**Kick-off: palm-sized selfie quadcopter with propeller guards**

Our customer supplies accessories to a large phone manufacturer and faces price talks every year. They want a small flying camera that starts from the user's palm, follows and films them, and returns to the hand. Most users will never have flown anything.

Volume is 500,000 a year. Works cost must start at 90 dollars and fall by 3% a year, so we cannot plan on features that only add cost.

What it must do:
- Fit a pouch of 190 x 190 x 60 mm with everything fitted, and weigh no more than 190 g.
- Hover for 16 minutes on one charge, with at least 40% more lift than its weight for gusts.
- Keep the picture level while the aircraft banks 35° either way, and aim from straight down to 45° above the horizon.
- Keep a flat palm off the blades from above, below and the side.
- See obstacles ahead at 6 m.
- Let the user choose a mode and read it on the aircraft, without a phone.
- Work outdoors from -10 to 40 °C, and survive knocks of 50 g against walls and furniture.
- Let the user change the battery without tools.
- Charge through a standard USB-C socket at 5 V, 3 A.

The customer also wants a long-range video radio with two rod antennas as an add-on. It goes on the tail, must come off with a screwdriver, and must not block charging.

We are a plastics moulder with an electronics assembly line. Our moulds take three side slides at most. The line is manual, and its people cannot select or shim parts to make them fit.

The designer's answer:

### What a palm launch asks for

I budget 160 g. The pieces add up to about 169 g, so I size for 169 g: 42 g, or 0.41 N, per rotor in hover. The other hard cases are a 50 g knock on a hanging camera, and sixteen minutes in the air from a pack that the rotors must also lift.

### Choices that fix the layout

| Question | Chosen | Alternative and why it loses |
|---|---|---|
| Rotor carriers | Four fixed ducts beside a 38 mm body | Folding arms: four hinges and latches, and 12 motor wires that flex, all added cost |
| Rotor size | 56 mm | 65 mm, which fills the 190 mm width: at equal lift torque grows with diameter, from 3.2 to 3.7 mN m, against a motor rated at 3.0. But 56 mm overloads it too, so this choice doesn't hold |
| Level picture | Gimbal with roll and tilt | Cropping a 4:3 picture at 35° leaves 1/(cos 35° + 1.33 sin 35°) = 63% of its width, so 40% of its pixels. A third axis adds a motor and another moving lead, though the aircraft can turn itself |
| Battery | Two cells in series | In parallel, 42 W at 3.58 V is 11.7 A instead of 5.9 A, with four times the heat in the same conductors |

### Rotors that also steer

Each three-bladed propeller sits directly on a 1103 outrunner motor. The tips run in the duct's bell mouth, about 3 mm from its wall. Diagonal rotors turn the same way, and speed alone steers.

Yaw is the weak direction, so the ducts lean: 1.5° outward, the front pair 2° back, the rear pair 4° forward. Each rotor's sideways thrust then helps its reaction torque. In front that is 0.41 N x (49.7 sin 2° + 32.4 sin 1.5°) = 1.1 mN m, and at the rear 1.8 mN m, on top of about 3.

| Axis | Needed | Available |
|---|---|---|
| Rotor, hover | about 3.2 mN m at 23,500 rpm (estimate) | 3.0 rated, 5.5 peak, 30,000 rpm |
| Roll | 13 g, 1 mm off balance: 0.13 mN m | 1.5 rated, 4 peak |
| Tilt | 7 g, 1 mm off balance: 0.07 mN m | 1.5 rated, 4 peak |

### Keeping hands off the blades

Twelve spokes under each duct carry the motor. Nine are 0.8 mm wide; three are 3.5 mm struts. The guards above are separate, because the propellers go on from above and because rings over a basket would not leave a simple mould. They clip under catches on the frame. In height, blades and hub stay at least 5 mm from spokes and guard.

Three rings lie over each rotor. The outer two alone would leave openings of about 16 mm in the middle, enough for a fingertip. The third, of 9.2 mm radius, closes the middle, and the widest opening left is 9 mm, between the outer two. A firm, round fingertip 12 mm thick dips 6 - √(6² - 4.5²) = 2.0 mm into that, short of the blades.

### Holding the horizon

The camera head hangs between two cheeks of a yoke. The tilt motor sits in the left cheek. On its own, its 1.5 g at about 10 mm would load the roll motor with 0.15 mN m all the time, so a 1.3 g brass ring in the right cheek balances it.

The roll shaft is 2 mm steel in two 682 bearings. In a 50 g knock, 13 g with a lever of 16.1 mm gives 103 N mm; over a section modulus of 0.77 mm³ that is 133 MPa, against a yield of about 240 MPa for annealed stainless 303. The nut's preload and the sharp corner at the collar come on top. The rear bearing slides in its seat and is bonded there once the nut is tight. Moulding tolerance then cannot load the balls, and nobody has to shim. Three silicone dampers hold the gimbal's mount.

A milled aluminium yoke would be stiffer, but at this cost aim I mould it in glass-filled nylon.

### Power and heat

Two 1.606 Ah pouch cells hold 11.5 Wh. The pack drops into a well in the spine and is held by two finger latches.

A die-cast sink lies over the slotted belly. It presses on the vision processor, and two towers pass the main board to reach the power board, each between two motor bridges. Soft pads, 1 mm thick and squeezed by a quarter, take up the tolerance. The rotors' wash draws the air through, so there is no fan.

### Pieces

| Pieces | Material | Process and what it asks |
|---|---|---|
| Frame, hull | PA6 | Injection moulding, up to three slides each; walls from 0.8 mm |
| Guards, pods, bay liner, bezels, radio case and lid | PA6 | Two-plate moulds; draft, no undercuts |
| Camera shells, cheek caps | PA6 | Injection moulding; two slides in the rear shell |
| Propellers, yoke, gimbal mount, bracket | PA6-GF30 | Injection moulding; yoke formed over its shaft |
| Battery cover, tray, button | PA6 V0 | Injection moulding |
| Latches | PA6-GF30 V0 | Injection moulding |
| Windows, light guide | PC | Injection moulding; polished moulds for the windows |
| Three gimbal shafts | Stainless steel 303 | Turned from bar |
| Trim ring | Brass C260 | Stamped |
| Heat sink, radio cooler | Aluminium A380 | Die casting; tapered fins |
| Shield can | Nickel silver | Stamped and folded |
| Dampers, keypad | Silicone | Pressed |
| Five boards | FR4 | Etched, placed, reflowed |
| Pads, cell tape, insulator | Silicone, foam, PET | Die-cut |

Motors, bearings, cells, camera, LiDAR, display, satellite receiver, connectors and screws are bought.

### Leads that must move, and those that must not

Three 0.7 mm wires from each motor run in a channel under one strut, between the duct and a fence under the deck, and through a notch that the hull clamps shut.

The camera's 1.1 mm bundle passes through the hollow pivot shaft. It and the tilt motor's lead run down the yoke's arms and hang in slack loops. Full roll takes about 25 mm of loop and about 28 mm is there, which is a thin margin, so the leads' length needs a tolerance.

### Building it from below

1. Screw the motors into the frame; add liner and pods.
2. Turn the frame over. Build the gimbal, snap it to its bracket and screw it into the nose from below.
3. Add port, power and main boards, then the sink. Every socket on the main board faces the belly.
4. Plug in the hull's sensors and screw on the hull.
5. Fit propellers, guards, battery and radio.

For service, a guard unclips and two screws free a propeller. With the radio off, four screws open the belly.

### Against the brief

The model that follows still has the 56 mm rotors with their motors and cells, and gaps above and below them that a small finger can pass. Both the drive and the guards must be changed before it is released.

| Target | Verdict |
|---|---|
| 190 x 190 x 60 mm | Met as drawn: 171 over the guard clips, 167 from bumper to antenna tips, 52 high. The larger ducts would miss it: 189 wide, and 189 x 1.006 = 190.1 when damp, as nylon swells by about 0.6%. The clips or the 3 mm round the blade tips must shrink |
| 190 g | Met as drawn on the piece total of 169 g, though over my 160 g budget. Motor bridges, coils and board sockets must still be added to it. With the new drive and guards it must be weighed again |
| 16 min hover | Missed. 42 W would give 16.4 min from a full discharge; at 169 g I expect about 14. The rotors must grow to 65 mm on stronger motors, which at equal weight gives at best 14 x 65/56 = 16.25 min. At the full 190 g that falls to 16.25 x (169/190)^1.5 = 13.6 min, so the 36 g of cells must grow by at least 18%, or 6.5 g; whether the other 14.5 g still free cover motors, ducts and guards must be checked |
| 40% spare lift | To be tested first. I expect about 270 g at full speed, but a more cautious thrust coefficient of 0.13 gives about 154 g, which would not fly. At 32,000 rpm instead of 30,000, 65 mm raises that to 154 x (65/56)⁴ x (32/30)² = 318 g, or 318 x 288/313 = 293 g in air of 40 °C, against 1.4 x 190 = 266 g; the test must include what the closer guards take |
| Level to 35°, aim from 90° down to 45° up | Met in travel: ±43° roll, 125° down, 105° up. The drag of the leads on both axes is to be tested |
| Flat palm | To be tested with a firm push, which bends the guard toward the blades. At rest a palm stays clear. Fingers are not yet safe: a small one can still pass the guard's openings of up to 9 mm, and most fingertips the gaps of nearly 12 mm between the spokes below. The spacing of rings and spokes has to be set with a test finger that must not reach the blades; it will cost some lift |
| Obstacles at 6 m | LiDAR rated 8 m; to be tested behind its window in full sun |
| Use without a phone | Met in function: three keys and a display. Reading it in sunlight isn't shown; if a test fails, its dark window must be clearer |
| -10 to 40 °C | To be tested, above all the sink at 40 °C and the hover time at -10 °C, where cells give less |
| 50 g knocks | Roll shaft open until corner and preload are worked out; the corner may need a radius. Bearings, dampers, yoke, clips and battery latches to be tested |
| Battery without tools | Met: a 3.8° press moves the latch hooks 0.9 mm, past their 0.6 mm bite |
| USB-C, 5 V 3 A | Met for the supply, also through the radio's own socket. With the rotors still no wash cools the charger, so its heat at 15 W must be worked out |
| Removable radio | Met: four screws |
| Three slides, no shimming | Slides met: the hull takes three, for two flanks and the tail. No part needs a shim, but damp loosens a press fit: the pivot bearing's seat grows by 7 x 0.6% = 0.04 mm, all of its press fit, so the pressed bearings must be bonded too |
| 90 dollars | Not costed. Fixed ducts, two gimbal axes and the moulded yoke serve it, but the sum and its 3% yearly fall must be worked out before release |

Hover also asks slightly more than the motors' rated torque. The new ones must be rated above 3.7 x 190/169 = 4.2 mN m, for hover at 190 g, and give 3.7 x 266/169 = 5.8 mN m at up to 32,000 rpm for the spare lift; of the 19 mm of width that is free, the larger ducts take 18. Without power the camera hangs loose and can strike its stops. That stays open: it needs a lock, unless the knock test clears stops and leads.

design.py (build123d, millimetres) builds the pieces and their assembly, and ends with product, the parts list, where each made piece names the folder of its shop programs. Its other words: bodies: what moves as one, the first standing still; joins: how the copies of a body hold; joints: a tree, each at 0 in the pose drawn; after: joints that move first; holds_by: the pair that keeps a setting, or hand, or load; cables: drawn only; order: each copy with the way it comes from, and how far; show: about six seconds of the product at work; comes_out: pulls right out; limbs: a latch, tab or flap that bends as part of its piece; yearly: how many are made in a year; spec: the ratings, loads, sizes and flows of such a product; drives: what moves each axis; tools: tool points with their payload; balances: it walks, flies, swims or balances. Part 1 of 3:

FILE: design.py
"""Palm-launched camera quadcopter with guarded rotors, a two-axis gimbal and a tail transceiver.

The nose points toward -y, and +x is the aircraft's left.
"""
import math
from functools import cache

from build123d import *


WALL = 0.8
DRAFT = 1.0
SHUT_OFF = 4  # the lean of an edge along which the two halves of a mould close on each other
SIDES = (1, -1)  # left, right
BASE = (Align.CENTER, Align.CENTER, Align.MIN)
HUNG = (Align.CENTER, Align.CENTER, Align.MAX)

# Fuselage rows: y, half width, half width of the crown, top, belly, and how far the side has turned toward the tail
FUSELAGE = [(-73, 17.0, 12.1, 40.3, 2.6, 0), (-50, 17.5, 12.3, 40.8, 2.4, 0), (-25, 18.6, 12.7, 40.7, 2.4, 0),
            (0, 19.0, 12.8, 39.8, 2.4, 0), (24, 18.9, 12.9, 37.9, 2.4, 0), (40, 18.6, 13.0, 35.9, 2.4, 0),
            (48, 18.3, 13.0, 34.7, 2.4, 4), (54, 17.7, 12.6, 33.8, 2.4, 12), (58.5, 16.1, 11.4, 33.0, 2.5, 32),
            (62, 12.8, 9.2, 32.1, 2.8, 50), (64.6, 8.4, 6.1, 30.7, 3.7, 65), (65.8, 4.2, 3.2, 28.8, 5.4, 78)]
CROWN_RISE = 1.3
WAIST_Z = 23
SEAM_Z, TAIL_SEAM_Z, SEAM_STEP, CHIN_Y = 15, 21.3, (54, 57), -54.6
NOSE = [(-46.5, 41.8), (-70.6, 26.2), (-70.6, 15.6), (-55, 14.4), (-51, 11), (-50.4, 6.3), (-43, 1.8)]  # side view: y, z
BAY_HALF, CHIN_HALF, BAY_Z, BAY_R, BAY_BACK = 15.5, 15, (6.5, 38.2), 8, -44
LINER_Y, LINER_T, LINER_SLOT, LINER_PLAY = (-54.5, -43.2), 0.7, 9.1, 0.1

# Ducts: the rim planes are hinged between the rotors and lean, which gives the rotors yaw authority
ROTOR_X, ROTOR_Y, RIM_Z = 49.7, 32.4, 22.6
DROOP = 1.5
FRONT, REAR = -1, 1
LEAN = {FRONT: -2, REAR: 4}
DUCT_R, RIM_R, DUCT_DEPTH = 29.7, 33, 5.2
DECK = 1.3
HUB_R, HUB_Z = 6.2, (-13.4, -9.2)
SPOKES, SPOKE_W, STRUT_W = 12, 0.8, 3.5
STRUT_ROUND, STRUT_RUN_OUT = 0.9, 2  # the radius of a strut's upper edges, and of the arc in which it ends
SPOKE = [(5, -13.2), (27.6, -9.4), (30.4, -6.6), (31.2, -3.4), (30.1, -3.4), (29, -5.7), (26.9, -7.6), (5, -10.7)]  # radius, height
WIRE_STRUT = {FRONT: 120, REAR: -120}
WIRE_D = 0.7  # AWG 28 in PTFE
CHANNEL_W, CHANNEL = 2.2, [(7, -12.1), (29.2, -8.35)]  # the roof of the channel under that strut: radius, height
PINCH_R, PINCH_W = (14, 22.5), 2  # ribs that grip the wires in their channel
FENCE_R, FENCE_ARC, FENCE_H = (34.2, 35.1), (128, 146), 4.4  # it keeps the wires against the duct, under the deck
WIRE_GATE_Y, WIRE_GATE = 14.4, (2.7, 0.75)  # the hull's rim clamps the wires in this notch
NODE_X, WAIST_X = 28.6, 69.6

# Wings and pods
WING_Y, WING_Z, WING_TIP = -65.3, (15, 25.6), 47
POD_X, POD_FACE, POD_WALL, POD_R = (17.6, WING_TIP), -69, 1.85, 2.6
POD_Z = sum(WING_Z) / 2
PANE_H, PANE_T, PANE_R, PANE_PLAY = 8.6, 1.15, 1.8, 0.15
DISPLAY_PANE, LIDAR_PANE, LAMP_PANE = (21.6, 45.8), (21.6, 40.2), (41.6, 45.8)
PANE_TAB, PANE_BAR = (0.7, 4), 1.2  # the tab in the display window's inner end; the bar between the LiDAR's two eyes
# A pin gate feeds a window's back, this far from its end and outside the field of view; the pod is open behind the vestige
PANE_GATE_D, PANE_GATE_IN, GATE_RELIEF = 0.9, 2.4, 2.4
# A tongue at a pod's inner end enters the wing, and a key on the wing enters a slot at its outer end
POD_TONGUE_X, POD_KEY_X, POD_KEY_H, POD_GRIP, POD_PLAY = 21.6, (44.5, 45.8), 1.5, 1.2, 0.06
DISPLAY, LIDAR, LAMP, MODULE_SEAT = (19.4, 7.8, 1.5), (17.2, 8, 1.2), (2.2, 7.8, 1.2), 0.6  # modules and their pockets' depth
DISPLAY_X, LIDAR_X, POD_LAMP_X = 34.5, sum(LIDAR_PANE) / 2, 43.1
PASSAGE_Y, PASSAGE_TOP = (-49.6, -45.6), 24  # it passes a lead's plug from the wing into the hull
TAIL_DECK_Z = (22, 28.6)

# Guards, in the rim planes
BAND_R, BAND_Z, WAIST_R = (34.1, 35.7), (-0.1, 2.5), 12
RINGS = [(28.6, 7.1), (18.3, 8.2), (9.2, 8.5)]  # radius, underside
RING_W, RING_H, GUARD_DRAFT = 1.3, 2.1, 6
GUARD_TOP, LEG_W = 10.8, 1.3
BUMPER = [(26.8, -21.4), (27.7, -22.2), (4.8, -45.8), (-0.6, -45.8), (-1.3, -38.2), (-1.3, -34.2), (12, -32.3), (22, -26.6)]
BUMPER_HOLE = [(14.4, -34.2), (4, -43.8), (1.3, -43.8), (0.9, -36.9)]
BUMPER_Z = -1.7
HOOK_W, HOOK_T, HOOK_DROP = 5.6, 1.1, 4.6
BARB, BARB_W, BARB_Y, BARB_PLAY, CATCH_Z = 0.7, 1.5, 1.9, 0.15, -2.6  # behind the clips

# Motors and propellers, in the rim planes
CAN_D, CAN_Z = 13, (-6.8, -1.3)
MOTOR_PCD = 6.6
MOTOR_SEAT, MOTOR_SHAFT = 1.3, 1.5
PROP_HUB_D, PROP_HUB_H, PROP_SCREWS, PROP_SEAT = 9, 4.2, 2.4, 1.5
# Blade rows: radius, chord, pitch angle, height over the motor, and the aerofoil's greatest thickness
BLADE = [(3, 5.2, 27, 2.2, 1.3), (7.5, 9, 26, 1.8, 1.15), (13, 12.2, 22, 1.3, 1.1), (19, 13.2, 17, 1.1, 1.05),
         (23.5, 12.2, 14, 0.9, 1.0), (26.4, 9.4, 12, 0.8, 0.98), (27.8, 5, 11, 0.8, 0.95)]
CAMBER = 0.08  # a blade's arch, as a share of its chord
BLADE_NOSE = [(0.25, 0.6), (0.9, 0.92)]  # distance behind the leading edge, thickness
BLADE_TAIL, TRAILING_EDGE = (1, 0.88), 0.25  # the taper's length and root; it is short, so that the melt reaches the edge

# Screws: M1.4 in metal, 1.4 thread-forming in plastic
THREAD, PILOT, CLEAR, HEAD_BORE = 1.4, 1.1, 1.6, 3.0
POST_D, PILOT_DEPTH = 3.2, 3.7
HULL_SCREWS = [(13.6, -39.5), (13.6, 35.5)]
HULL_SEAT_Z = 14.1
TAIL_BOSS_X, TAIL_BOSS_Z, TAIL_BOSS_Y, TAIL_BOSS_D = 11, (12.8, 26.8), 64.1, 4.6

# Battery: the well
WELL_Y, WELL_FLOOR, BATTERY_Z = (-23, 51), (18.6, 19.4), 28.4
WELL_HALF, WELL_DRAFT = (17, 15.9), 0.6
TRAY_HALF, TRAY_Z = 14.5, 19.65
CELL, CELL_Y, TAPE = (26.8, 60, 5.2), 16.3, (20, 50, 0.5)  # pouch cells on foam tape
INSULATOR, INSULATOR_Y = (23, 14, 0.2), -5  # between the upper cell and the board's screws
LATCH_Y, LATCH_Z, LATCH_ROOT, LATCH_X = (-6.2, 9.8), (25, 32.8), (-13, -9), (15.75, 16.8)
LATCH_HOOK_Y, LATCH_CATCH_Z, LATCH_GRIP, LATCH_PLAY = (5.4, 8.4), 22.8, 0.55, 0.2
BUTTON_AT, BUTTON, BUTTON_SEAT = (6, -16), (8, 5.4, 2.2), 38.4
LAMP_X, LAMP_D = (-9.4, -6.6, -3.8, -1), 1.3
PLUG_Y, PLUG, SOCKET, SOCKET_PLAY = -18.6, (13, 4.4), (14.4, 5.2), 0.1  # battery connector: header and socket
THERMISTOR, THERMISTOR_Y = (3.6, 6, 0.5), 11  # on the upper cell

# Boards: underside z, half width, y from and to
PCB = 0.8
MAIN_Z, MAIN_HALF, MAIN_Y, MAIN_TAIL = 9.6, 14.5, (-31, 33), (10.2, 39.8)  # the tail's half width and end
MAIN_SCREWS = [(x * 11.5, y) for y in (-21.5, 30.3) for x in SIDES]
POWER_Z, POWER_HALF, POWER_Y, POWER_NOTCH = 14.2, 14.8, (-23, 26), (9.2, -19)
POWER_SCREWS = [(12, -15.8), (-12, -15.8), (0, 23.2)]
POWER_RESTS, REST_D = [(-12.4, 23.6), (12.4, 23.6), (12.8, 2.6), (-12.8, 2.6)], 2.2  # behind the sockets and the sink's towers
PACK_Z, PACK_HALF, PACK_Y = 33.8, 12.4, (-21, 7)
PACK_SCREWS = [(9.2, -8.5), (-9.2, -8.5)]
PACK_RESTS = [(10.6, -19.8), (-10.6, -19.8), (9.6, -3.2)]  # they take the push on the socket and on the button
PORT_Z, PORT_HALF, PORT_Y = 19.4, 10.8, (53.4, 64.4)
PORT_SCREWS = [(8.4, 55.9), (-8.4, 55.9)]
PORT_RIB = 1.35  # from each of these posts to the battery well; they take the push of a USB-C plug
SOC_AT, SOC, PAD_T, PAD_SQUEEZE, PAD_R = (0, -8), (11, 1.1), 1, 0.25, 1
SINK_Z, SINK_HALF, SINK_Y, FINS, FIN_PITCH = (4.2, 6.65, 7.75), 10.6, (-42, 27), 7, 2.8
# Two towers of the sink rise past the main board to the power board, each between two bridges
TOWER_X, TOWER_Y, TOWER_WALL, TOWER_ROOM, GAP_PAD = (8.6, 14.2), (-4.7, 4.7), 1.6, 0.5, (5, 8.8)
SHIELD, SHIELD_T, SHIELD_CORNER, SHIELD_VENT = (13, 1.8), 0.2, 1.2, 1.5
SHIELD_AT = (-6, 17)
RADIO_CHIP, RADIO_CHIP_Z = (8, 0.9), 22
COOLER, COOLER_WALL, COOLER_Z, COOLER_FINS = 13.8, 1.15, (1.65, 2.8, 7.3), 5  # pocket, plate and fin tips above the board
# All sockets of these two boards face the belly, so that each is plugged from below at its board's step
SOCKETS = {"camera": (0, -28.4), "tilt motor": (9.2, -28.4), "roll motor": (-9.2, -28.4), "lidar": (12, -15.6), "display": (-12, -15.6),
           "speaker": (11, -9.2), "gnss": (-12, -9.2), "left aerial": (-12, 8.8), "right aerial": (-12, 14.6), "power": (-12, 23),
           "port": (-5.8, 30.6), "ranger": (5.8, 30.6), "upper fisheye": (-3.8, 37.2), "lower fisheye": (3.8, 37.2)}
POWER_SOCKETS, MOTOR_SOCKET = {"main": (-12.2, 21.6), "port": (8.4, 23.4)}, (11.6, 9.5)
RADIO_SOCKET, PORT_SOCKET = (9.8, 20.8), (0.8, 55.6)  # x and z; x and y
CELL_PADS = {"plus": (-9.6, 1.2), "middle": (0, 1.8), "minus": (9.6, 1.2)}
THERMISTOR_PADS = [(-3.6, 5.6), (-1.8, 5.6)]

# Hull
SKID_X, SKID_W, SKID_Y, FOOT_Y = 11.6, 1.5, (-37, 27), 46
SLOTS, SLOT_PITCH, SLOT_W, SLOT_RUNS = 8, 2.5, 1.5, [(-48.6, -12), (-10.8, 25)]  # the grille under the heat sink
VENT_Y, VENT_Z, VENT = (-32.5, -22.8, -13.1), (8.9, 12.1), (7, 2.3)
RECESS, RECESS_RIM = 0.15, 0.7  # round each pair of vents, and round the keys
CHIN_RIBS, CHIN_RIB_Y, CHIN_RIB_Z = 5, (-47.4, -44.4), 10.4  # the grille under the camera
KEY_Y, KEY_Z, KEY = (9.6, 17.4, 25.2), 11.1, (6.7, 4.2)
KEY_SEAT_X, KEY_LEAN, KEY_WEB, SWITCH_X, KEY_PLAY = 16, 14, 0.6, 12.9, 0.2  # behind the keys
LIPS, LIP_PLAY = [(1, -19), (-1, -19), (1, 0), (-1, 0), (-1, 18)], 0.15  # side and y of the lips behind the hull's flanks
REAR_VENT_Y = (26, 30, 40, 44)
DRAIN_AT, DRAIN_D = (58.6, 17.6), 1.3  # y, z
FISHEYE_Y, FISHEYE_D = (57.6, 55), 6.6  # upper, lower
FISHEYE_SEAT = (28.6, 6.4)
DISH_D, DISH_Z, BEZEL_D, BEZEL_H = (9.4, 11.8), (31.2, 4), 10, 1.3  # floor and rim; upper and lower floor
RANGER_Y, RANGER = 42, (8, 4.4)
USB_Z, USB = PORT_Z + PCB + 1.65, (8.94, 3.2)  # USB-C receptacle shell
USB_Y = (58.4, 65.7)  # its mouth lies at the tail's face, so that a USB-C plug's overmould clears the tail

# Gimbal
GIMBAL_Y, GIMBAL_Z = -60, 22.4
ROLL_RANGE, TILT_RANGE = (-43, 43), (-105, 125)
HEAD_SPLIT, HEAD_BACK, HEAD_FACE, HEAD = -4.5, 9.2, -11.8, (17.4, 22, 3.4)  # from the tilt axis; width, height, chamfer
HEAD_PAD_X, HEAD_SOCKET_X = 8.8, 6.6
GLASS_D, GLASS_T = 12.8, 0.6
CHEEK_X, CHEEK_R, CHEEK_BORE, CAP_H = (9.4, 12.2), 8.1, 7.3, 1.0
YOKE_Y, ARM_H = (13.7, 15.3), 7  # back plate, from the tilt axis
BAIL_R, BAIL_ARC = (8.6, 9.5, 10.4), 56  # the bow on top of the roll motor

# Inside the gimbal: bearings, motors, leads' ways, mount and dampers
BEARING, PIVOT_BEARING = (2, 5, 1.5), (4, 7, 2)  # ball bearings 682 and MR74
SLIP, PRESS = 0.01, 0.04  # on the diameter: a shaft in its bearing, and steel in nylon
# The rear roll bearing slides in its seat, and is bonded there under a light preload once the nut is tight
BOND_PLAY, BEARING_FLOAT = 0.04, 0.3  # on the diameter, and to the shoulder
COLLAR_D, COLLAR_T = 2.7, 0.8  # it centres a magnet cup and stops the bearing
ROLL_HEAD_D, ROLL_GROOVE = 5.8, (0.8, 0.6)  # the yoke is moulded round this head and into its groove: width, depth
SHIM, NUT_H, NUT_PITCH = (2.05, 2.8, 0.6), 1, 0.4
PIVOT_BORE, PIVOT_MOUTH, PIVOT_COLLAR = 3, 3.4, (4.8, 0.3)  # the camera lead's plug passes this bore lengthwise
TRIM_D, TRIM_BORE, TRIM_X = 14.2, 8.8, (9.4, 11)  # a brass ring in the right cheek balances the tilt motor in the left one
PIVOT_TUBE_D = TRIM_BORE - 0.06
LEAD_WAY, LEAD_WAY_X, LID_X = 1.3, 10.15, (11.42, 12.9)  # the groove in each arm, and the cap's tail that shuts it
LEAD_CLIP_X, CAMERA_LEAD, MOTOR_LEAD = 7, 1.1, 0.8
CUP_D, CUP_H, CUP_FLOOR = 13.6, 2.6, 0.4
STATOR_D, STATOR_BORE, STATOR_H, TUBE_D = 11, 6.8, 1.8, 6.74
HALL_BORE, HALL_T, MOTOR_KEY = 7.8, 0.3, (0.6, 0.25)  # the key's width and height
MOUNT_Y, MOUNT_BACK = (-41.6, -40.6), -38.4
DAMPERS = [(8.6, 5.5), (-8.6, 5.5), (0, -10)]  # x, z from the roll axis
DAMPER_NECK, DAMPER_SPAN = 2.4, 5.1
BRACKET_Y = (MOUNT_Y[1] + DAMPER_SPAN, MOUNT_Y[1] + DAMPER_SPAN + 1)
BRACKET_SCREW, BRACKET_EAR_Z, EAR_SOCKET, SHELF_Z = (14.2, -30), (18.8, 20), 0.8, 33.2
NOSE_REST_X, NOSE_REST_GRIP = (3.2, 4.1), 1.3  # ribs on the bracket, behind the main board's front sockets
STOP_SPARE = 1  # degrees from the end of a range to its lug

# Transceiver
CASE, CASE_Z, CASE_Y = (29, 21.4, 4.8), 19.8, (67, 75, 77.8)  # front, seam, back
RADIO_Y, RADIO, RADIO_EARS = 69.6, (16.6, 19), (25.2, 8)  # its board
CHARGE_Z, CHARGE_H = 12.8, 7.46  # the socket in its back, which passes the charging current through
ANTENNA_FOOT, ANTENNA_TIP, ANTENNA_D, TRUNNION_D = (16.6, CASE_Y[1], 18), (28, 87.3, 51.3), 3.9, 2.2


# ---------------------------------------------------------------- shared shapes

def outline(points, radius=0.0):
    """A flat face through points, with rounded corners."""
    with BuildSketch() as sketch:
        Polygon(*points, align=None)
        if radius:
            fillet(sketch.vertices(), radius)
    return sketch.face()


def rounded(x, y, radius=0.0):
    """A rectangle over the spans x and y."""
    return outline([(x[0], y[0]), (x[1], y[0]), (x[1], y[1]), (x[0], y[1])], radius)


def about(middle, size):
    return middle - size / 2, middle + size / 2


def prism(face, start, end, draft=0.0, along="z"):
    """The face drawn from start to end along an axis, narrowing by draft. Along y the face is in x and z, along x in y and z."""
    face = face if face.normal_at().Z > 0 else -face
    solid = Solid.extrude(face, Vector(0, 0, abs(end - start)))
    if draft:
        solid = solid.draft([side for side in solid.faces() if abs(side.normal_at().Z) < 0.5], Plane.XY, draft)
    if (end < start) != (along == "y"):
        solid = solid.mirror(Plane.XY)
    plane = {"z": Plane.XY.offset(start), "y": Plane.XZ.offset(-start), "x": Plane.YZ.offset(start)}[along]
    return solid.moved(plane.location)


def flared(span, start, end):
    """A trapezium that has this span at height start, and widens by the shut-off angle toward end."""
    more = abs(end - start) * math.tan(math.radians(SHUT_OFF))
    return outline([(span[0], start), (span[1], start), (span[1] + more, end), (span[0] - more, end)])


def block(x, y, z):
    return prism(rounded(x, y), *z)


def peg(at, d, start, end, draft=0.0, along="z"):
    """A round pin that narrows from start to end."""
    height, way = abs(end - start), math.copysign(1, end - start)
    origin, axis = {"z": ((*at, start), (0, 0, way)), "y": ((at[0], start, at[1]), (0, way, 0)), "x": ((start, *at), (way, 0, 0))}[along]
    plane = Plane(origin, z_dir=axis)
    if draft:
        return Solid.make_cone(d / 2, d / 2 - height * math.tan(math.radians(draft)), height, plane)
    return Solid.make_cylinder(d / 2, height, plane)


def turned(points, radius=0.0, start=0.0, arc=360.0):
    """A solid of revolution about z, from (radius, height) points."""
    return Solid.revolve(Plane.XZ * outline(points, radius), arc, Axis.Z).rotate(Axis.Z, start)


def both(*shapes):
    """The shapes and their mirror images on the right side."""
    return [*shapes, *(shape.mirror(Plane.YZ) for shape in shapes)]


def polar(radius, angle):
    return radius * math.cos(math.radians(angle)), radius * math.sin(math.radians(angle))


def wing(side=1):
    return Pos(side * ROTOR_X, 0, RIM_Z) * Rot(0, side * DROOP, 0)


def duct(end, side=1):
    """The middle of a duct's rim: z along the rotor's axis, x outward."""
    return wing(side) * Rot(LEAN[end], 0, 0) * Pos(0, end * ROTOR_Y, 0) * Rot(0, 0, 90 - 90 * side)


def point(place, *xyz):
    return (place * Pos(*xyz)).position


def section(y, half, crown, top, belly, skirt=False):
    """The fuselage across y: an arched crown, sloping shoulders, and flanks that turn into the belly or hang straight as a skirt."""
    crease = top - CROWN_RISE * crown / 12.8
    rise = crease - WAIST_Z
    shoulder = [(crown, crease), (crown + 0.62 * (half - crown), crease - 0.25 * rise), (0.982 * half, WAIST_Z + 0.45 * rise),
                (half, WAIST_Z)]
    flank = [(half, WAIST_Z), (0.987 * half, 12), (0.87 * half, belly), (0.54 * half, belly)]
    if skirt:
        flank = [(half, WAIST_Z), (half + 0.2, SEAM_Z - 4)]
    edges = [Edge.make_bezier(*((side * x, y, z) for x, z in run)) for side in SIDES for run in (shoulder, flank)]
    edges.append(Edge.make_bezier((crown, y, crease), (0, y, 2 * top - crease), (-crown, y, crease)))
    edges.append(Edge.make_line((flank[-1][0], y, flank[-1][1]), (-flank[-1][0], y, flank[-1][1])))
    return Wire(edges)


def even(rows, count=23):
    """Rows at even steps, on curves that pass through the given ones and never overshoot them."""
    steps = [math.dist(a[:2], b[:2]) ** 0.6 for a, b in zip(rows, rows[1:])]
    rates = [[(v - u) / h for u, v in zip(a, b)] for a, b, h in zip(rows, rows[1:], steps)]
    slopes = [rates[0], *([2 * p * q / (p + q) if p * q > 0 else 0 for p, q in zip(a, b)] for a, b in zip(rates, rates[1:])), rates[-1]]
    out = []
    for i in range(count):
        s, k = i * sum(steps) / (count - 1), 0
        while k < len(steps) - 1 and s > steps[k]:
            s, k = s - steps[k], k + 1
        t, h = s / steps[k], steps[k]
        out.append([(1 + 2 * t) * (1 - t) ** 2 * a + t * (1 - t) ** 2 * h * p + t * t * (3 - 2 * t) * b + t * t * (t - 1) * h * q
                    for a, b, p, q in zip(rows[k], rows[k + 1], slopes[k], slopes[k + 1])])
    return out


@cache
def fuselage(wall=0.0, skirt=0.0):
    """The fuselage's skin, or the room behind a wall. With a skirt wall the room opens downward, for the core."""
    sections = []
    for y, half, crown, top, belly, turn in even(FUSELAGE):
        across, back = polar(1, turn)
        sections.append(section(y - wall * back, half - (skirt or wall) * across,
                                crown - 0.45 * wall * across, top - wall, belly + wall, bool(skirt)))
    return Solid.make_loft(sections)


def nose(inset=0.0):
    """What lies behind the nose's side profile."""
    with BuildSketch() as profile:
        Polygon(*NOSE, (NOSE[-1][0], -5), (90, -5), (90, 45), (NOSE[0][0], 45), align=None)
        fillet(profile.vertices().filter_by(lambda v: v.X < -52.5 and v.Y > 15), 4)
        fillet(profile.vertices().filter_by(lambda v: abs(v.Y - NOSE[4][1]) < 0.01), 5)
    return prism(profile.face(), -25, 25, along="x").moved(Pos(0, inset, 0.6 * inset))


def below_seam():
    """The hull's share of the fuselage; the frame keeps a tab round the USB socket."""
    share = prism(outline([(CHIN_Y, -5), (80, -5), (80, TAIL_SEAM_Z), (SEAM_STEP[1], TAIL_SEAM_Z), (SEAM_STEP[0], SEAM_Z),
                           (CHIN_Y, SEAM_Z)]), -25, 25, along="x")
    return share - prism(outline([(-6.4, 18), (6.4, 18), (7, 30), (-7, 30)], 2.6), 60, 82, along="y")


def bay_outline(grow=0.0, foot=False):
    """The gimbal bay from the front, with draft on its cheeks."""
    low, high = BAY_Z[0] if foot else -10, BAY_Z[1] + grow
    lean = math.tan(math.radians(-DRAFT if foot else DRAFT))
    half = [(CHIN_HALF if foot else BAY_HALF) + grow + (GIMBAL_Z - z) * lean for z in (low, high)]
    return outline([(-half[0], low), (half[0], low), (half[1], high), (-half[1], high)], BAY_R + grow)


def bay(grow=0.0, foot=False):
    return prism(bay_outline(grow, foot), -80, BAY_BACK, along="y")


# ---------------------------------------------------------------- airframe

def bore(grow=0.0):
    """The air's way through a duct: a bell mouth that runs on into the decks above and the wing below."""
    throat, lip = DUCT_R + grow, RIM_R - 0.7 + grow
    with BuildPart() as air:
        with BuildSketch(Plane.XZ):
            with BuildLine():
                Polyline((lip, 0), (lip + 1.3, 1.6), (lip + 2.4, 10), (0, 10), (0, -12), (throat + 0.9, -12), (throat, -DUCT_DEPTH))
                Bezier((throat, -DUCT_DEPTH), (throat + 0.4, -1.2), (lip, 0))
            make_face()
        revolve()
    return air.part.rotate(Axis.Z, 15)


def upright(place, angle, height):
    """The plumb plane through a duct's spoke at that angle, with its origin on the axis."""
    middle = point(place, 0, 0, height)
    radial = point(place, *polar(1, angle), height) - middle
    plane = Plane(middle, x_dir=radial, z_dir=radial.cross(Vector(0, 0, 1)))
    return plane.shift_origin(middle - plane.y_dir * height)


def channel_roof(radius):
    (first, low), (last, high) = CHANNEL
    return low + (high - low) * (radius - first) / (last - first)


def wire_channel(end):
    """The groove under a strut, with a notch in its side by the motor and two places where it grips."""
    def run(start, stop, *across):
        return prism(outline([(start, channel_roof(start)), (stop, channel_roof(stop)), (stop, -15), (start, -15)]), *across)

    groove = run(CHANNEL[0][0], CHANNEL[1][0], *about(0, CHANNEL_W)) + run(CHANNEL[0][0], 11.6, 0, STRUT_W / 2 + 0.1)
    groove -= [block(about(radius, 1.5), (-16, 0), (side * PINCH_W / 2, side * 2)) for radius in PINCH_R for side in SIDES]
    return groove.moved(upright(duct(end), WIRE_STRUT[end], HUB_Z[1]).location)


def wire_fence(end):
    """A rib under the deck, which forms a groove with the duct's wall."""
    (inner, outer), (first, last) = FENCE_R, FENCE_ARC
    rib = turned([(inner - 0.05, 1), (outer + 0.05, 1), (outer - 0.1, -7), (inner + 0.1, -7)], start=first if end == FRONT else -last,
                 arc=last - first)
    return rib.moved(Pos(duct(end).position)) & rim_planes(-0.9, FENCE_H - 0.9)


def basket_spoke(width):
    """From the motor's seat up to the duct's wall, with the radius along x and the height along y."""
    with BuildPart() as part:
        with BuildSketch() as side:
            Polygon(*SPOKE, align=None)
            fillet(side.vertices().filter_by(lambda v: 26 < v.X < 28), 4)
        extrude(amount=width / 2, both=True)
    return part.part


def wide_strut():
    """Its upper edges are round as far as the knee, so that the rotor's wash slips past it."""
    knee, root = SPOKE[-2:]
    with BuildPart() as part:
        with BuildSketch() as side:
            Polygon(root, (root[0], HUB_Z[0]), (RIM_R, HUB_Z[0]), (RIM_R, 0), (knee[0], 0), knee, align=None)
            fillet(side.vertices().sort_by_distance(knee)[0], STRUT_RUN_OUT)
        extrude(amount=STRUT_W / 2, both=True)
        flanks = part.faces().filter_by(Axis.Z).edges()
        fillet(flanks.filter_by_position(Axis.Y, root[1], 0, (False, False)).filter_by_position(Axis.X, 0, DUCT_R), STRUT_ROUND)
        add(basket_spoke(STRUT_W), mode=Mode.INTERSECT)
    return part.part


def basket(end):
    """Twelve spokes and the motor seat. Every fourth spoke is a wide strut, and one strut has a channel for the motor's wires."""
    place, thin, wide = duct(end), basket_spoke(SPOKE_W), wide_strut()
    with BuildPart() as part:
        add(turned([(0, HUB_Z[0]), (HUB_R - 0.7, HUB_Z[0]), (HUB_R, HUB_Z[0] + 1.6), (HUB_R - 0.8, HUB_Z[1]), (0, HUB_Z[1])],
                   start=15).moved(place))
        for k in range(SPOKES):
            add((thin if k % 4 else wide).moved(upright(place, k * 360 / SPOKES, HUB_Z[1]).location))
        add(wire_channel(end), mode=Mode.SUBTRACT)
        seat = HUB_Z[1] - MOTOR_SEAT
        for k in range(3):
            at = polar(MOTOR_PCD / 2, 60 + 120 * k)
            add([peg(at, 3.3, HUB_Z[0] - 0.1, seat, 6).moved(place), peg(at, CLEAR, seat - 1, HUB_Z[1] + 1).moved(place)],
                mode=Mode.SUBTRACT)
        add(peg((0, 0), 3.4, HUB_Z[1] + 0.1, HUB_Z[1] - 0.6, 10).moved(place), mode=Mode.SUBTRACT)
    return part.part


def clips():
    """Where a guard clips on: a plumb frame on the hook's inner face at rim height, with x away from the catch."""
    spots = [(point(duct(FRONT), BAND_R[0] + 0.2, 0, 0), 0), (point(duct(REAR), BAND_R[0] + 0.2, 0, 0), 0),
             (point(duct(REAR), *polar(BAND_R[0] + 0.2, 120), 0), 120), (point(wing(), WAIST_X + 1.6 - ROTOR_X, 0, 0), 0),
             (point(wing(), NODE_X - 1 - ROTOR_X, 0, 0), 180)]
    return [Pos(at) * Rot(0, 0, way) for at, way in spots]


def rim_planes(height, depth):
    """A slab under the left side's two rim planes, which meet in a shallow valley."""
    top = [(y, abs(y * math.tan(math.radians(LEAN[FRONT if y < 0 else REAR]))) + height) for y in (-110, 0, 110)]
    return prism(outline(top + [(y, z - depth) for y, z in top[::-1]]), -60, 70, along="x").moved(wing())


def decks():
    """The web that ties a pair of ducts to each other and to the fuselage, with its finger opening at the battery latch."""
    with BuildSketch() as plan:
        Polygon((17.6, -44), (ROTOR_X, -44), (WAIST_X, -8), (WAIST_X, 8), (ROTOR_X, 44), (17.6, 44), align=None)
        add(outline([(16, -15.5), (NODE_X, -3.6), (NODE_X, 3.6), (16, 15.5)], 2), mode=Mode.SUBTRACT)
    return rim_planes(0, DECK) & prism(plan.face(), 10, 40)


def front_wing():
    """The wedge that carries a pod; its deck sweeps up into the hood."""
    low, high = WING_Z
    with BuildPart() as part:
        with BuildSketch(Plane.XZ.offset(-WING_Y)) as across:
            with BuildLine():
                Polyline((15.6, 33), (15.6, low), (WING_TIP, low), (WING_TIP, high), (24, high))
                Bezier((24, high), (17.4, high), (15.6, 33))
            make_face()
            fillet(across.vertices().group_by(Axis.X)[-1], POD_R)
        extrude(amount=-30)
        add(prism(outline([(WING_Y - 1, low - 1), (WING_Y + 1.5, low), (-45, 19.8), (-34, 20.4), (-34, low - 1)]), 14, 50, along="x"),
            mode=Mode.SUBTRACT)
        add(prism(outline([(NOSE[1][0], NOSE[1][1] - 0.3), (NOSE[0][0], NOSE[0][1] - 0.3), (NOSE[1][0], 45)]), 14, 50, along="x"),
            mode=Mode.SUBTRACT)
    return part.part


def wing_pocket(front=WING_Y - 1):
    """The room behind a pod, drawn by a slide."""
    room = prism(rounded((POD_X[0] + WALL, 39.6), (WING_Z[0] + WALL, WING_Z[1] - WALL), 0.8), WING_Y, -43.5, DRAFT, "y")
    floor = prism(outline([(WING_Y, WING_Z[0] - 1), (WING_Y + 1.3, WING_Z[0] + WALL - 0.1), (-43, 21.1), (-43, WING_Z[0] - 1)]), 14, 50,
                  along="x")
    mouth = prism(rounded((POD_X[0] + WALL, 39.6), (WING_Z[0] + WALL, WING_Z[1] - WALL), 0.8), WING_Y, front, along="y")
    return room - floor - bore(0.9).moved(duct(FRONT)) + mouth


def wing_passage(grow=0.0):
    """The slot that takes a pod's leads into the hull; a tab of the hull shuts its side."""
    return prism(rounded((14, 19.3 + grow), (PASSAGE_Y[0] - grow, PASSAGE_Y[1] + grow)), SEAM_Z - 3, PASSAGE_TOP + grow, WELL_DRAFT)


def rear_wing():
    """The web from a rear duct to the tail; its deck sweeps up to the crown."""
    low, high = TAIL_DECK_Z
    with BuildSketch() as across:
        with BuildLine():
            Polyline((12, 32), (12, low), (17, low), (33, low + 1.4), (33, high), (25, high))
            Bezier((25, high), (17, high), (12, 32))
        make_face()
    with BuildSketch() as plan:
        with BuildLine():
            Polyline((29.4, 60.6), (32, 54), (24, 38), (16.4, 38), (16.4, 52), (12.6, 60.4))
            ThreePointArc((12.6, 60.4), (21, 58.3), (29.4, 60.6))
        make_face()
    return prism(plan.face(), low - 0.5, 33, 2) & prism(across.face(), 30, 70, along="y")


def rear_pocket(grow=0.0):
    plan = outline([(18.7, 47.4), (25.6, 57.4), (17.7, 56.4)], 0.7)
    return prism(Face(plan.outer_wire().offset_2d(grow)) if grow else plan, TAIL_DECK_Z[0] - 0.6, TAIL_DECK_Z[1] - 1 + grow, DRAFT)


def well_plan(inset=0.0):
    front, rear = WELL_Y[0] + inset, WELL_Y[1] - inset
    front, rear = front + 0.4, rear - 0.4
    wide, narrow = (half - inset for half in WELL_HALF)
    with BuildSketch() as plan:
        Polygon((-wide, front), (wide, front), (wide, 22), (narrow, rear), (-narrow, rear), (-wide, 22), align=None)
        fillet(plan.vertices().group_by(Axis.Y)[-1], 6.2 - inset)
        fillet(plan.vertices().group_by(Axis.Y)[0], 2.4 - inset)
    return plan.face()


def battery_plan(grow=0.0):
    with BuildSketch() as plan:
        add(rounded((-19.6 - grow, 19.6 + grow), (WELL_Y[0] - grow, WELL_Y[1] + grow)))
        fillet(plan.vertices().group_by(Axis.Y)[-1], 9 + grow)
    return plan.face()


def latch_notch(grow=0.0):
    (front, rear), (low, high) = LATCH_Y, LATCH_Z
    return outline([(front - grow, low + 3), (front + 2.4 - grow, low - grow), (rear - 2.4 + grow, low - grow), (rear + grow, low + 3),
                    (rear - 2 + grow, high + grow), (front + 2 - grow, high + grow)], 1.4)


def latch_catch(grow=0.0):
    """The pocket under the well's rim that takes a latch's hook. It flares downward on the three sides that lie in the well."""
    (front, rear), foot, top = LATCH_HOOK_Y, SEAM_Z - 1, LATCH_CATCH_Z + grow
    pocket = prism(rounded((14, WELL_HALF[0] + LATCH_GRIP + 0.25 + grow), (front - 2, rear + 2)), foot, top, WELL_DRAFT)
    return (pocket & prism(flared((front - 0.5 - grow, rear + 0.5 + grow), top, foot), 13, 20, along="x")
            & prism(flared((LATCH_X[0] - grow, 20), top, foot), front - 3, rear + 3, along="y"))


def usb_outline(grow=0.0, z=USB_Z):
    with BuildSketch() as slot:
        with Locations((0, z)):
            SlotOverall(USB[0] + 2 * grow, USB[1] + 2 * grow)
    return slot.face()


def tail_pilots(z, end=70.0):
    return [peg((side * TAIL_BOSS_X, z), PILOT, TAIL_BOSS_Y - PILOT_DEPTH, end, along="y") for side in SIDES]


def fisheye_dish(y, rim, floor):
    return turned([(0, floor), (DISH_D[0] / 2, floor), (DISH_D[1] / 2, rim), (0, rim)]).moved(Pos(0, y, 0))


def rear_vents():
    """No slide reaches this wall past the baskets, so they are notches in a straight seam, with upright bars."""
    return [prism(outline([(y - 1.7, SEAM_Z - 1), (y + 1.7, SEAM_Z - 1), (y + 1.1, 18), (y - 1.1, 18)], 0.5), 16, 19.3, along="x")
            for y in REAR_VENT_Y]


def wire_gates():
    return [prism(rounded(about(end * WIRE_GATE_Y, WIRE_GATE[0]), (SEAM_Z - 1, SEAM_Z + WIRE_GATE[1]), 0.25), 16, 19.5, along="x")
            for end in (FRONT, REAR)]


@cache
def duct_pair():
    """The left side's two ducts with their decks, wings, baskets and the catches for the guard."""
    with BuildPart() as part:
        for end in (FRONT, REAR):
            with BuildSketch(Plane(duct(end) * Rot(0, 0, 15) * Plane.XZ.location)):
                with BuildLine():
                    Polyline((RIM_R, -0.7), (RIM_R - 0.3, 0), (DUCT_R - 1, 0), (DUCT_R - 1, -DUCT_DEPTH), (DUCT_R + 0.9, -DUCT_DEPTH))
                    ThreePointArc((DUCT_R + 0.9, -DUCT_DEPTH), (RIM_R - 1.2, -3), (RIM_R, -0.7))
                make_face()
            revolve(axis=Axis(duct(end).position, duct(end).z_axis.direction))
            add(prism(rounded((17.6, 21.5), about(end * ROTOR_Y, 19)), 24, 20.5 + 0.5 * end, DRAFT))
        add([decks(), front_wing(), rear_wing()])
        for clip in clips():
            add(prism(outline([(-0.15, CATCH_Z), (-0.15, -0.8), (-0.9, -0.3), (-2.7, -0.3), (-2.7, CATCH_Z)]), -HOOK_W / 2, HOOK_W / 2,
                      along="y").moved(clip))
        for end in (FRONT, REAR):
            add(bore().moved(duct(end)), mode=Mode.SUBTRACT)
            add([basket(end), wire_fence(end)])
        add(prism(rounded(POD_KEY_X, about(POD_Z, POD_KEY_H), 0.3), WING_Y + 0.2, WING_Y - POD_GRIP, 4, "y"))
    return part.part


def frame_posts():
    """x, y and lower end of each screw post."""
    hull = [(side * x, y, SEAM_Z) for x, y in HULL_SCREWS for side in SIDES]
    bracket = [(side * BRACKET_SCREW[0], BRACKET_SCREW[1], BRACKET_EAR_Z[1]) for side in SIDES]
    boards = [(*at, z + PCB) for holes, z in ((MAIN_SCREWS, MAIN_Z), (POWER_SCREWS, POWER_Z), (PORT_SCREWS, PORT_Z)) for at in holes]
    return hull + bracket + boards


def lips():
    """Ribs that hang behind the hull's flanks, locate them and take a hand's grip."""
    return [prism(rounded(about(side * 17.75, 3.5), about(y, 4)), sum(WELL_FLOOR) / 2, SEAM_Z - 1.5, DRAFT) for side, y in LIPS]


def frame_room():
    """What the core forms: the nose, the tail and the space under the battery well, less their posts and seats."""
    with BuildPart() as room:
        add(fuselage(WALL, 1.5))
        add(block((-30, 30), (-80, BAY_BACK - 1), (0, 50)), mode=Mode.SUBTRACT)
        add(prism(battery_plan(WALL + 0.3), 45, WELL_FLOOR[0], WELL_DRAFT), mode=Mode.SUBTRACT)
        for x, y, z in frame_posts():
            add(peg((x, y), POST_D + (45 - z) * math.tan(math.radians(WELL_DRAFT)) * 2, 45, z, WELL_DRAFT), mode=Mode.SUBTRACT)
        add([prism(rounded(about(x, PORT_RIB), (WELL_Y[1], y)), 45, PORT_Z + PCB, WELL_DRAFT) for x, y in PORT_SCREWS], mode=Mode.SUBTRACT)
        add([peg(at, REST_D + 0.15, WELL_FLOOR[0] + 0.5, POWER_Z + PCB, DRAFT) for at in POWER_RESTS], mode=Mode.SUBTRACT)
        for x, y in (HULL_SCREWS[0], BRACKET_SCREW):
            add(both(prism(rounded((x, 19), about(y, 2.2)), 45, BRACKET_EAR_Z[1] + EAR_SOCKET + 0.4, WELL_DRAFT)), mode=Mode.SUBTRACT)
        # ribs in front of the gimbal's bracket, which keep it from pitching about its screws
        add(both(prism(rounded((11.6, 19), (BRACKET_Y[0] - 1.2, BRACKET_Y[0] + 0.05)), 45, 26, WELL_DRAFT)), mode=Mode.SUBTRACT)
        add(both(prism(rounded(about(TAIL_BOSS_X, POST_D + 0.4), (TAIL_BOSS_Y - PILOT_DEPTH - 1, 66)), 36, TAIL_BOSS_Z[1] - POST_D / 2,
                       DRAFT)), mode=Mode.SUBTRACT)
        add(peg((0, FISHEYE_Y[0]), DISH_D[1] + 0.6, 36, FISHEYE_SEAT[0], 4), mode=Mode.SUBTRACT)
        add(lips(), mode=Mode.SUBTRACT)
    return room.part


def make_frame():
    with BuildPart() as frame:
        add(fuselage())
        add(nose(), mode=Mode.INTERSECT)
        # the port board's posts reach below the tail's seam
        add(below_seam() - [peg(at, POST_D + 1, PORT_Z, TAIL_SEAM_Z + 1) for at in PORT_SCREWS], mode=Mode.SUBTRACT)
        add(both(duct_pair()))
        add(both(peg((TAIL_BOSS_X, TAIL_BOSS_Z[1]), TAIL_BOSS_D + 0.5, 58.5, TAIL_BOSS_Y, 3, "y")))
        add(frame_room(), mode=Mode.SUBTRACT)
        add([peg((x, y), POST_D - 0.02, SEAM_Z + 0.5, z, WELL_DRAFT) for x, y, z in frame_posts() if z < SEAM_Z])
        add([lip & fuselage(WALL + LIP_PLAY) for lip in lips()])
        add(bay(), mode=Mode.SUBTRACT)
        # battery well, with a relief for the tray's gate, the latches' notches and catches and the connector's opening
        add(prism(battery_plan(0.3), 45, BATTERY_Z, WELL_DRAFT), mode=Mode.SUBTRACT)
        add(prism(well_plan(), BATTERY_Z + 0.01, WELL_FLOOR[1], WELL_DRAFT), mode=Mode.SUBTRACT)
        add(prism(rounded(about(0, 5), (WELL_Y[0] - 0.05, WELL_Y[0] + 1)), BATTERY_Z + 0.01, BATTERY_Z - 1.6, DRAFT), mode=Mode.SUBTRACT)
        add(both(prism(latch_notch(), 16, 19.6, along="x"), latch_catch()), mode=Mode.SUBTRACT)
        add(prism(rounded(about(0, PLUG[0] + 0.6), about(PLUG_Y, PLUG[1] + 0.6), 0.5), WELL_FLOOR[0] - 1, WELL_FLOOR[1] + 1),
            mode=Mode.SUBTRACT)
        # wings, vents and cable ways
        add(both(wing_pocket(), rear_pocket(), *rear_vents(), *wire_gates()), mode=Mode.SUBTRACT)
        add(both(wing_passage()), mode=Mode.SUBTRACT)
        # tail: fisheye, socket and the transceiver's bosses
        add(fisheye_dish(FISHEYE_Y[0], 34.6, DISH_Z[0]), mode=Mode.SUBTRACT)
        add(peg((0, FISHEYE_Y[0]), FISHEYE_D + 0.1, FISHEYE_SEAT[0] - 1, 33), mode=Mode.SUBTRACT)
        add([prism(usb_outline(0.1), 62.5, 70, along="y"), *tail_pilots(TAIL_BOSS_Z[1])], mode=Mode.SUBTRACT)
        add([peg((x, y), PILOT, z - 1, z + PILOT_DEPTH) for x, y, z in frame_posts()], mode=Mode.SUBTRACT)
    return frame.part


def key_plane():
    """The seat of the key strip inside the hull's left flank: x aft, z outward."""
    return Plane((KEY_SEAT_X, KEY_Y[1], KEY_Z), x_dir=(0, 1, 0), z_dir=(polar(1, -KEY_LEAN)[0], 0, polar(1, -KEY_LEAN)[1]))


def flank_openings(side):
    """Vents on both flanks, and the keys' holes on the left."""
    half, high = VENT[0] / 2, VENT[1] / 2
    faces = [outline([(y - half + skew - 0.5, z - high), (y + half + skew - 0.5, z - high), (y + half + skew + 0.5, z + high),
                      (y - half + skew + 0.5, z + high)], 0.7)
             for y in VENT_Y for z, skew in zip(VENT_Z, (-0.7, 0.7))]
    if side > 0:
        faces += [rounded(about(y, KEY[0] + 0.2), about(KEY_Z - 0.3, KEY[1] + 0.2), 0.9) for y in KEY_Y]
    return [prism(face, side * 13.6, side * 30, along="x") for face in faces]

def flank_recesses(side):
    """The shallow pocket round each pair of vents, and round the keys."""
    half, low, high = VENT[0] / 2 + RECESS_RIM, VENT_Z[0] - VENT[1] / 2 - RECESS_RIM, VENT_Z[1] + VENT[1] / 2 + RECESS_RIM
    faces = [outline([(y - half - 1.5, low), (y + half - 1.5, low), (y + half + 1.5, high), (y - half + 1.5, high)], 1.3) for y in VENT_Y]
    if side > 0:
        faces.append(rounded(about(KEY_Y[1], KEY_Y[2] - KEY_Y[0] + KEY[0] + 2 * RECESS_RIM), about(KEY_Z - 0.3, KEY[1] + 2 * RECESS_RIM), 1.4))
    return [prism(face, side * 13.6, side * 30, along="x") - fuselage(RECESS) for face in faces]


def drain(side):
    """The small hole in each side of the tail."""
    return peg(DRAIN_AT, DRAIN_D, side * 13.6, side * 30, along="x")


def hull_room():
    """The hull's hollow, less the grille's ribs, and less its screw towers and the seats of the fisheye and the keys."""
    with BuildPart() as room:
        add(fuselage(WALL))
        add(nose(1.0), mode=Mode.INTERSECT)
        for x, y in HULL_SCREWS:
            add(both(peg((x, y), HEAD_BORE + 2, 0, SEAM_Z + 0.01, DRAFT), prism(rounded((x, 20), about(y, 2.4)), 0, SEAM_Z - 1, DRAFT)),
                mode=Mode.SUBTRACT)
        add(both(prism(rounded(about(TAIL_BOSS_X, POST_D + 0.4), (TAIL_BOSS_Y - PILOT_DEPTH - 1.1, 66)), 0, TAIL_BOSS_Z[0] + POST_D / 2,
                       DRAFT)), mode=Mode.SUBTRACT)
        add(peg((0, FISHEYE_Y[1]), DISH_D[1] + 0.6, 0, FISHEYE_SEAT[1], 4), mode=Mode.SUBTRACT)
        add(prism(rounded(about(0, 27), (-7, 3.3)), 0, 3).moved(key_plane().location), mode=Mode.SUBTRACT)
        # the wall is thicker behind the vents' recesses
        backing = block((14.3, 20), (VENT_Y[0] - 6, VENT_Y[-1] + 6), (0, VENT_Z[1] + VENT[1] / 2 - 0.1)) - fuselage(WALL + RECESS + 0.1)
        add(both(backing), mode=Mode.SUBTRACT)
        add([prism(rounded(about((k - CHIN_RIBS // 2) * SLOT_PITCH, 0.95), CHIN_RIB_Y, 0.3), 2, CHIN_RIB_Z, WELL_DRAFT)
             for k in range(CHIN_RIBS)], mode=Mode.SUBTRACT)
    return room.part


def make_hull():
    with BuildPart() as hull:
        add(fuselage())
        add(nose(), mode=Mode.INTERSECT)
        add(below_seam(), mode=Mode.INTERSECT)
        # skids, and the rear feet that run up into the lower bosses
        skid = outline([(SKID_Y[0] - 2, 6), (SKID_Y[0] + 6, 0), (SKID_Y[1] - 1.5, 0), (SKID_Y[1] + 1, 6)], 1)
        foot = outline([(FOOT_Y - 2.5, 6), (FOOT_Y + 3, 0), (TAIL_BOSS_Y - 1.6, 0), (TAIL_BOSS_Y - 0.3, TAIL_BOSS_Z[0]),
                        (FOOT_Y + 10, TAIL_BOSS_Z[0])], 1)
        for x, profile in ((SKID_X, skid), (TAIL_BOSS_X, foot)):
            blade = outline([(x - SKID_W / 2, -0.1), (x + SKID_W / 2, -0.1), (x + SKID_W / 2 + 0.5, 14), (x - SKID_W / 2 - 0.5, 14)])
            add(both(prism(profile, 5, 20, along="x") & prism(blade, -50, 70, along="y")))
        add(both(peg((TAIL_BOSS_X, TAIL_BOSS_Z[0]), TAIL_BOSS_D + 0.5, 58.5, TAIL_BOSS_Y, 3, "y")))
        add(hull_room(), mode=Mode.SUBTRACT)
        add(bay(foot=True) & block((-20, 20), (-80, -48), (0, 20)), mode=Mode.SUBTRACT)
        # cooling slots along the belly and up the chin
        with BuildSketch():
            for start, end in SLOT_RUNS:
                with Locations((0, (start + end) / 2)):
                    with GridLocations(SLOT_PITCH, 0, SLOTS, 1):
                        RectangleRounded(SLOT_W, end - start, 0.5)
        extrude(amount=BAY_Z[0] + 1, mode=Mode.SUBTRACT)
        for side in SIDES:
            add(flank_recesses(side), mode=Mode.SUBTRACT)
            add([*flank_openings(side), drain(side)], mode=Mode.SUBTRACT)
        add(both(prism(rounded((16.35, 17.15), (PASSAGE_Y[0] + 0.2, PASSAGE_Y[1] - 0.2)), SEAM_Z - 0.2, 19.2, WELL_DRAFT)))
        for x, y in HULL_SCREWS:
            add(both(peg((x, y), HEAD_BORE + 0.45, 2, HULL_SEAT_Z, DRAFT), peg((x, y), CLEAR, 10, 20)), mode=Mode.SUBTRACT)
        add([fisheye_dish(FISHEYE_Y[1], 1.6, DISH_Z[1]), peg((0, FISHEYE_Y[1]), FISHEYE_D + 0.1, 0, 10)], mode=Mode.SUBTRACT)
        add(prism(rounded(about(0, RANGER[0] + 0.1), about(RANGER_Y, RANGER[1] + 0.1), 1.6), 0, 5), mode=Mode.SUBTRACT)
        add(tail_pilots(TAIL_BOSS_Z[0]), mode=Mode.SUBTRACT)
    return hull.part


def liner_room(wall):
    """The liner lies against the hood's ceiling, with play at its sides."""
    return prism(Pos(0, LINER_PLAY - 0.02) * bay_outline(-wall - LINER_PLAY), LINER_Y[0], LINER_Y[1] - wall, WELL_DRAFT, "y")


def below_liner():
    """What lies under the liner's lower edges, which rise toward its back wall."""
    (front, back), low = (LINER_Y[0] - 1, LINER_Y[1] + 1), SEAM_Z + 0.1
    high = low + (back - front) * math.tan(math.radians(SHUT_OFF))
    return prism(outline([(front, low), (back, high), (back, -20), (front, -20)]), -20, 20, along="x")


def make_bay_liner():
    """The black hood and back wall round the gimbal, open below for the roll motor."""
    with BuildPart() as liner:
        add(liner_room(0))
        add(nose(1.2), mode=Mode.INTERSECT)
        add([liner_room(LINER_T), below_liner()], mode=Mode.SUBTRACT)
        with BuildSketch(Plane.XZ.offset(-BAY_BACK)):
            with Locations((0, GIMBAL_Z)):
                Circle(LINER_SLOT)
                Rectangle(2 * LINER_SLOT, GIMBAL_Z, align=(Align.CENTER, Align.MAX))
        extrude(amount=2, both=True, mode=Mode.SUBTRACT)
    return liner.part


def make_fisheye_bezel():
    """The black ring that shades a fisheye's lens."""
    barrel, foot, rim = FISHEYE_D / 2 + 0.1, DISH_D[0] / 2 - 0.1, BEZEL_D / 2
    with BuildPart() as bezel:
        with BuildSketch(Plane.XZ):
            Polygon((barrel, 0), (foot, 0), (rim, BEZEL_H - 0.2), (rim, BEZEL_H), (rim - 0.7, BEZEL_H), (barrel, 0.8), align=None)
        revolve()
    return bezel.part


def pane_outline(span, inset=0.0):
    return rounded((span[0] + inset, span[1] - inset), about(POD_Z, PANE_H - 2 * inset), PANE_R - inset)


def pod_mouth(inset, end, radius):
    return rounded((POD_X[0] + WALL + inset, end), (WING_Z[0] + WALL + inset, WING_Z[1] - WALL - inset), radius)


def pod(panes, reliefs, modules, bars=()):
    """The cap of a front wing: a rebate for each window, notches that clear gates, and behind them a pocket for each module (x, size)."""
    floor = POD_FACE + POD_WALL
    with BuildPart() as part:
        with BuildSketch(Plane.XZ.offset(-WING_Y)) as across:
            add(rounded(POD_X, WING_Z))
            fillet(across.vertices().group_by(Axis.X)[-1], POD_R)
            fillet(across.vertices().group_by(Axis.X)[0], 0.8)
        extrude(amount=WING_Y - POD_FACE, taper=DRAFT)
        fillet(part.faces().sort_by(Axis.Y)[0].edges(), 0.3)
        add(prism(pod_mouth(POD_PLAY, POD_TONGUE_X, 0.8), WING_Y, WING_Y + POD_GRIP, 5, "y"))
        with BuildSketch(Plane.XZ.offset(-WING_Y - POD_GRIP)) as hollow:
            add(pod_mouth(0, POD_X[1] - 1.1, 1.5))
            add([rounded((POD_X[0], POD_TONGUE_X), WING_Z), rounded((POD_KEY_X[0] - 0.1, POD_X[1]), about(POD_Z, POD_KEY_H + 2 * WALL))],
                mode=Mode.SUBTRACT)
            add([pod_mouth(WALL, POD_TONGUE_X + 1, 0.5), rounded((POD_KEY_X[0] - 1, POD_KEY_X[1] + POD_PLAY), about(POD_Z, POD_KEY_H + POD_PLAY))])
        extrude(amount=WING_Y + POD_GRIP - floor - MODULE_SEAT, mode=Mode.SUBTRACT)
        add([prism(face, POD_FACE - 1, POD_FACE + PANE_T, along="y") for face in panes], mode=Mode.SUBTRACT)
        add([block(span, (POD_FACE, floor), about(POD_Z, GATE_RELIEF)) for span in reliefs], mode=Mode.SUBTRACT)
        for x, (width, height, _) in modules:
            opening = rounded(about(x, width - min(1.2, width / 4)), about(POD_Z, PANE_H - 1.8), 0.6)
            add([prism(rounded(about(x, width + 0.1), about(POD_Z, height + 0.1)), floor, WING_Y, along="y"),
                 prism(opening, POD_FACE, WING_Y, along="y")], mode=Mode.SUBTRACT)
        for x in bars:
            add(block(about(x, PANE_BAR), (POD_FACE + PANE_T, floor), about(POD_Z, PANE_H - 1)))
    return part.part


def make_lidar_pod():
    return pod([pane_outline(LIDAR_PANE), pane_outline(LAMP_PANE)], [about(sum(LAMP_PANE) / 2, GATE_RELIEF)],
               [(LIDAR_X, LIDAR), (POD_LAMP_X, LAMP)], [LIDAR_X])


def make_display_pod():
    pane = pane_outline(DISPLAY_PANE) - rounded(about(DISPLAY_PANE[0], 2 * PANE_TAB[0]), about(POD_Z, PANE_TAB[1]), 0.5)
    with BuildPart() as part:
        relief = DISPLAY_PANE[0] + PANE_PLAY + PANE_GATE_IN - GATE_RELIEF / 2, DISPLAY_X
        add(pod([pane], [relief], [(DISPLAY_X, DISPLAY)]).mirror(Plane.YZ))
    return part.part


def window(span):
    with BuildPart() as pane:
        with BuildSketch():
            RectangleRounded(span[1] - span[0] - 2 * PANE_PLAY, PANE_H - 2 * PANE_PLAY, PANE_R - PANE_PLAY)
        extrude(amount=PANE_T, taper=2)
    return pane.part


def make_display_window():
    with BuildPart() as pane:
        add(window(DISPLAY_PANE))
        with BuildSketch():
            with Locations(((DISPLAY_PANE[1] - DISPLAY_PANE[0]) / 2, 0)):
                RectangleRounded(2 * (PANE_TAB[0] + PANE_PLAY), PANE_TAB[1] + 2 * PANE_PLAY, 0.5 + PANE_PLAY)
        extrude(amount=PANE_T, mode=Mode.SUBTRACT)
    return pane.part


def make_lidar_window():
    """A groove over the pod's bar keeps the emitter's light from running through the pane to the receiver."""
    with BuildPart() as pane:
        add(window(LIDAR_PANE))
        with Locations((0, 0, PANE_T)):
            Box(0.8, PANE_H, 0.2, align=HUNG, mode=Mode.SUBTRACT)
    return pane.part


def make_lamp_window():
    return window(LAMP_PANE)


# ---------------------------------------------------------------- guards and propellers

def rib_section(middle, low, width=RING_W, height=RING_H):
    lean = height * math.tan(math.radians(GUARD_DRAFT))
    return [(middle - width / 2, low), (middle + width / 2, low), (middle + width / 2 - lean, low + height),
            (middle - width / 2 + lean, low + height)]


def guard_underside():
    """The line under a guard's spoke and leg, from the middle to the band: radius, height."""
    return [(0, GUARD_TOP - RING_H + 0.2), (RINGS[1][0], RINGS[1][1] + 0.1), (RINGS[0][0] + 0.4, RINGS[0][1] + 0.1), (RIM_R - 1.1, 3.2),
            (RIM_R - 0.6, 0)]


def guard_half(end):
    """The rings, spokes, legs and band over one rotor."""
    place = duct(end)
    band = rib_section(sum(BAND_R) / 2, BAND_Z[0], BAND_R[1] - BAND_R[0], BAND_Z[1] - BAND_Z[0])
    waist = math.degrees(math.asin(ROTOR_Y / (BAND_R[1] + WAIST_R)))
    reach = 124 if end == REAR else 80
    under = guard_underside()
    leg = [(BAND_R[1] - 0.5, 0), (BAND_R[1] - 0.5, BAND_Z[1] - 0.1), (RINGS[0][0] + 1.1, RINGS[0][1] + RING_H - 0.15)]
    spoke = [(RINGS[1][0], RINGS[1][1] + RING_H - 0.1), (0, GUARD_TOP), *under]
    short = [(RINGS[0][0], RINGS[0][1] + RING_H - 0.15), (RINGS[0][0], RINGS[0][1] + 0.1), *under[2:]]
    with BuildPart() as part:
        for radius, low in RINGS:
            add(turned(rib_section(radius, low), 0.25, 30).moved(place))
        add(peg((0, 0), 3, under[0][1] - 0.1, GUARD_TOP + 0.1, 10).moved(place))
        add(turned(band, 0.3, -waist if end == REAR else -reach, waist + reach).moved(place))
        bend = [(BAND_R[1] + WAIST_R - r, z) for r, z in band]
        centre = place * Pos(*polar(BAND_R[1] + WAIST_R, -end * waist))
        add(turned(bend, 0.3, 180 - waist if end == REAR else 180 + 6, waist - 6).moved(centre))
        for angle in (0, 60, 120, -60, -120):
            with BuildSketch(upright(place, -end * 48 if angle == -end * 60 else angle, 0)) as side:
                Polygon(*leg, *(short if angle % 120 else spoke), align=None)
                fillet(side.vertices().filter_by(lambda v: abs(v.X - leg[-1][0]) < 0.01), 1.2)
            extrude(amount=LEG_W / 2, both=True)
    return part.part
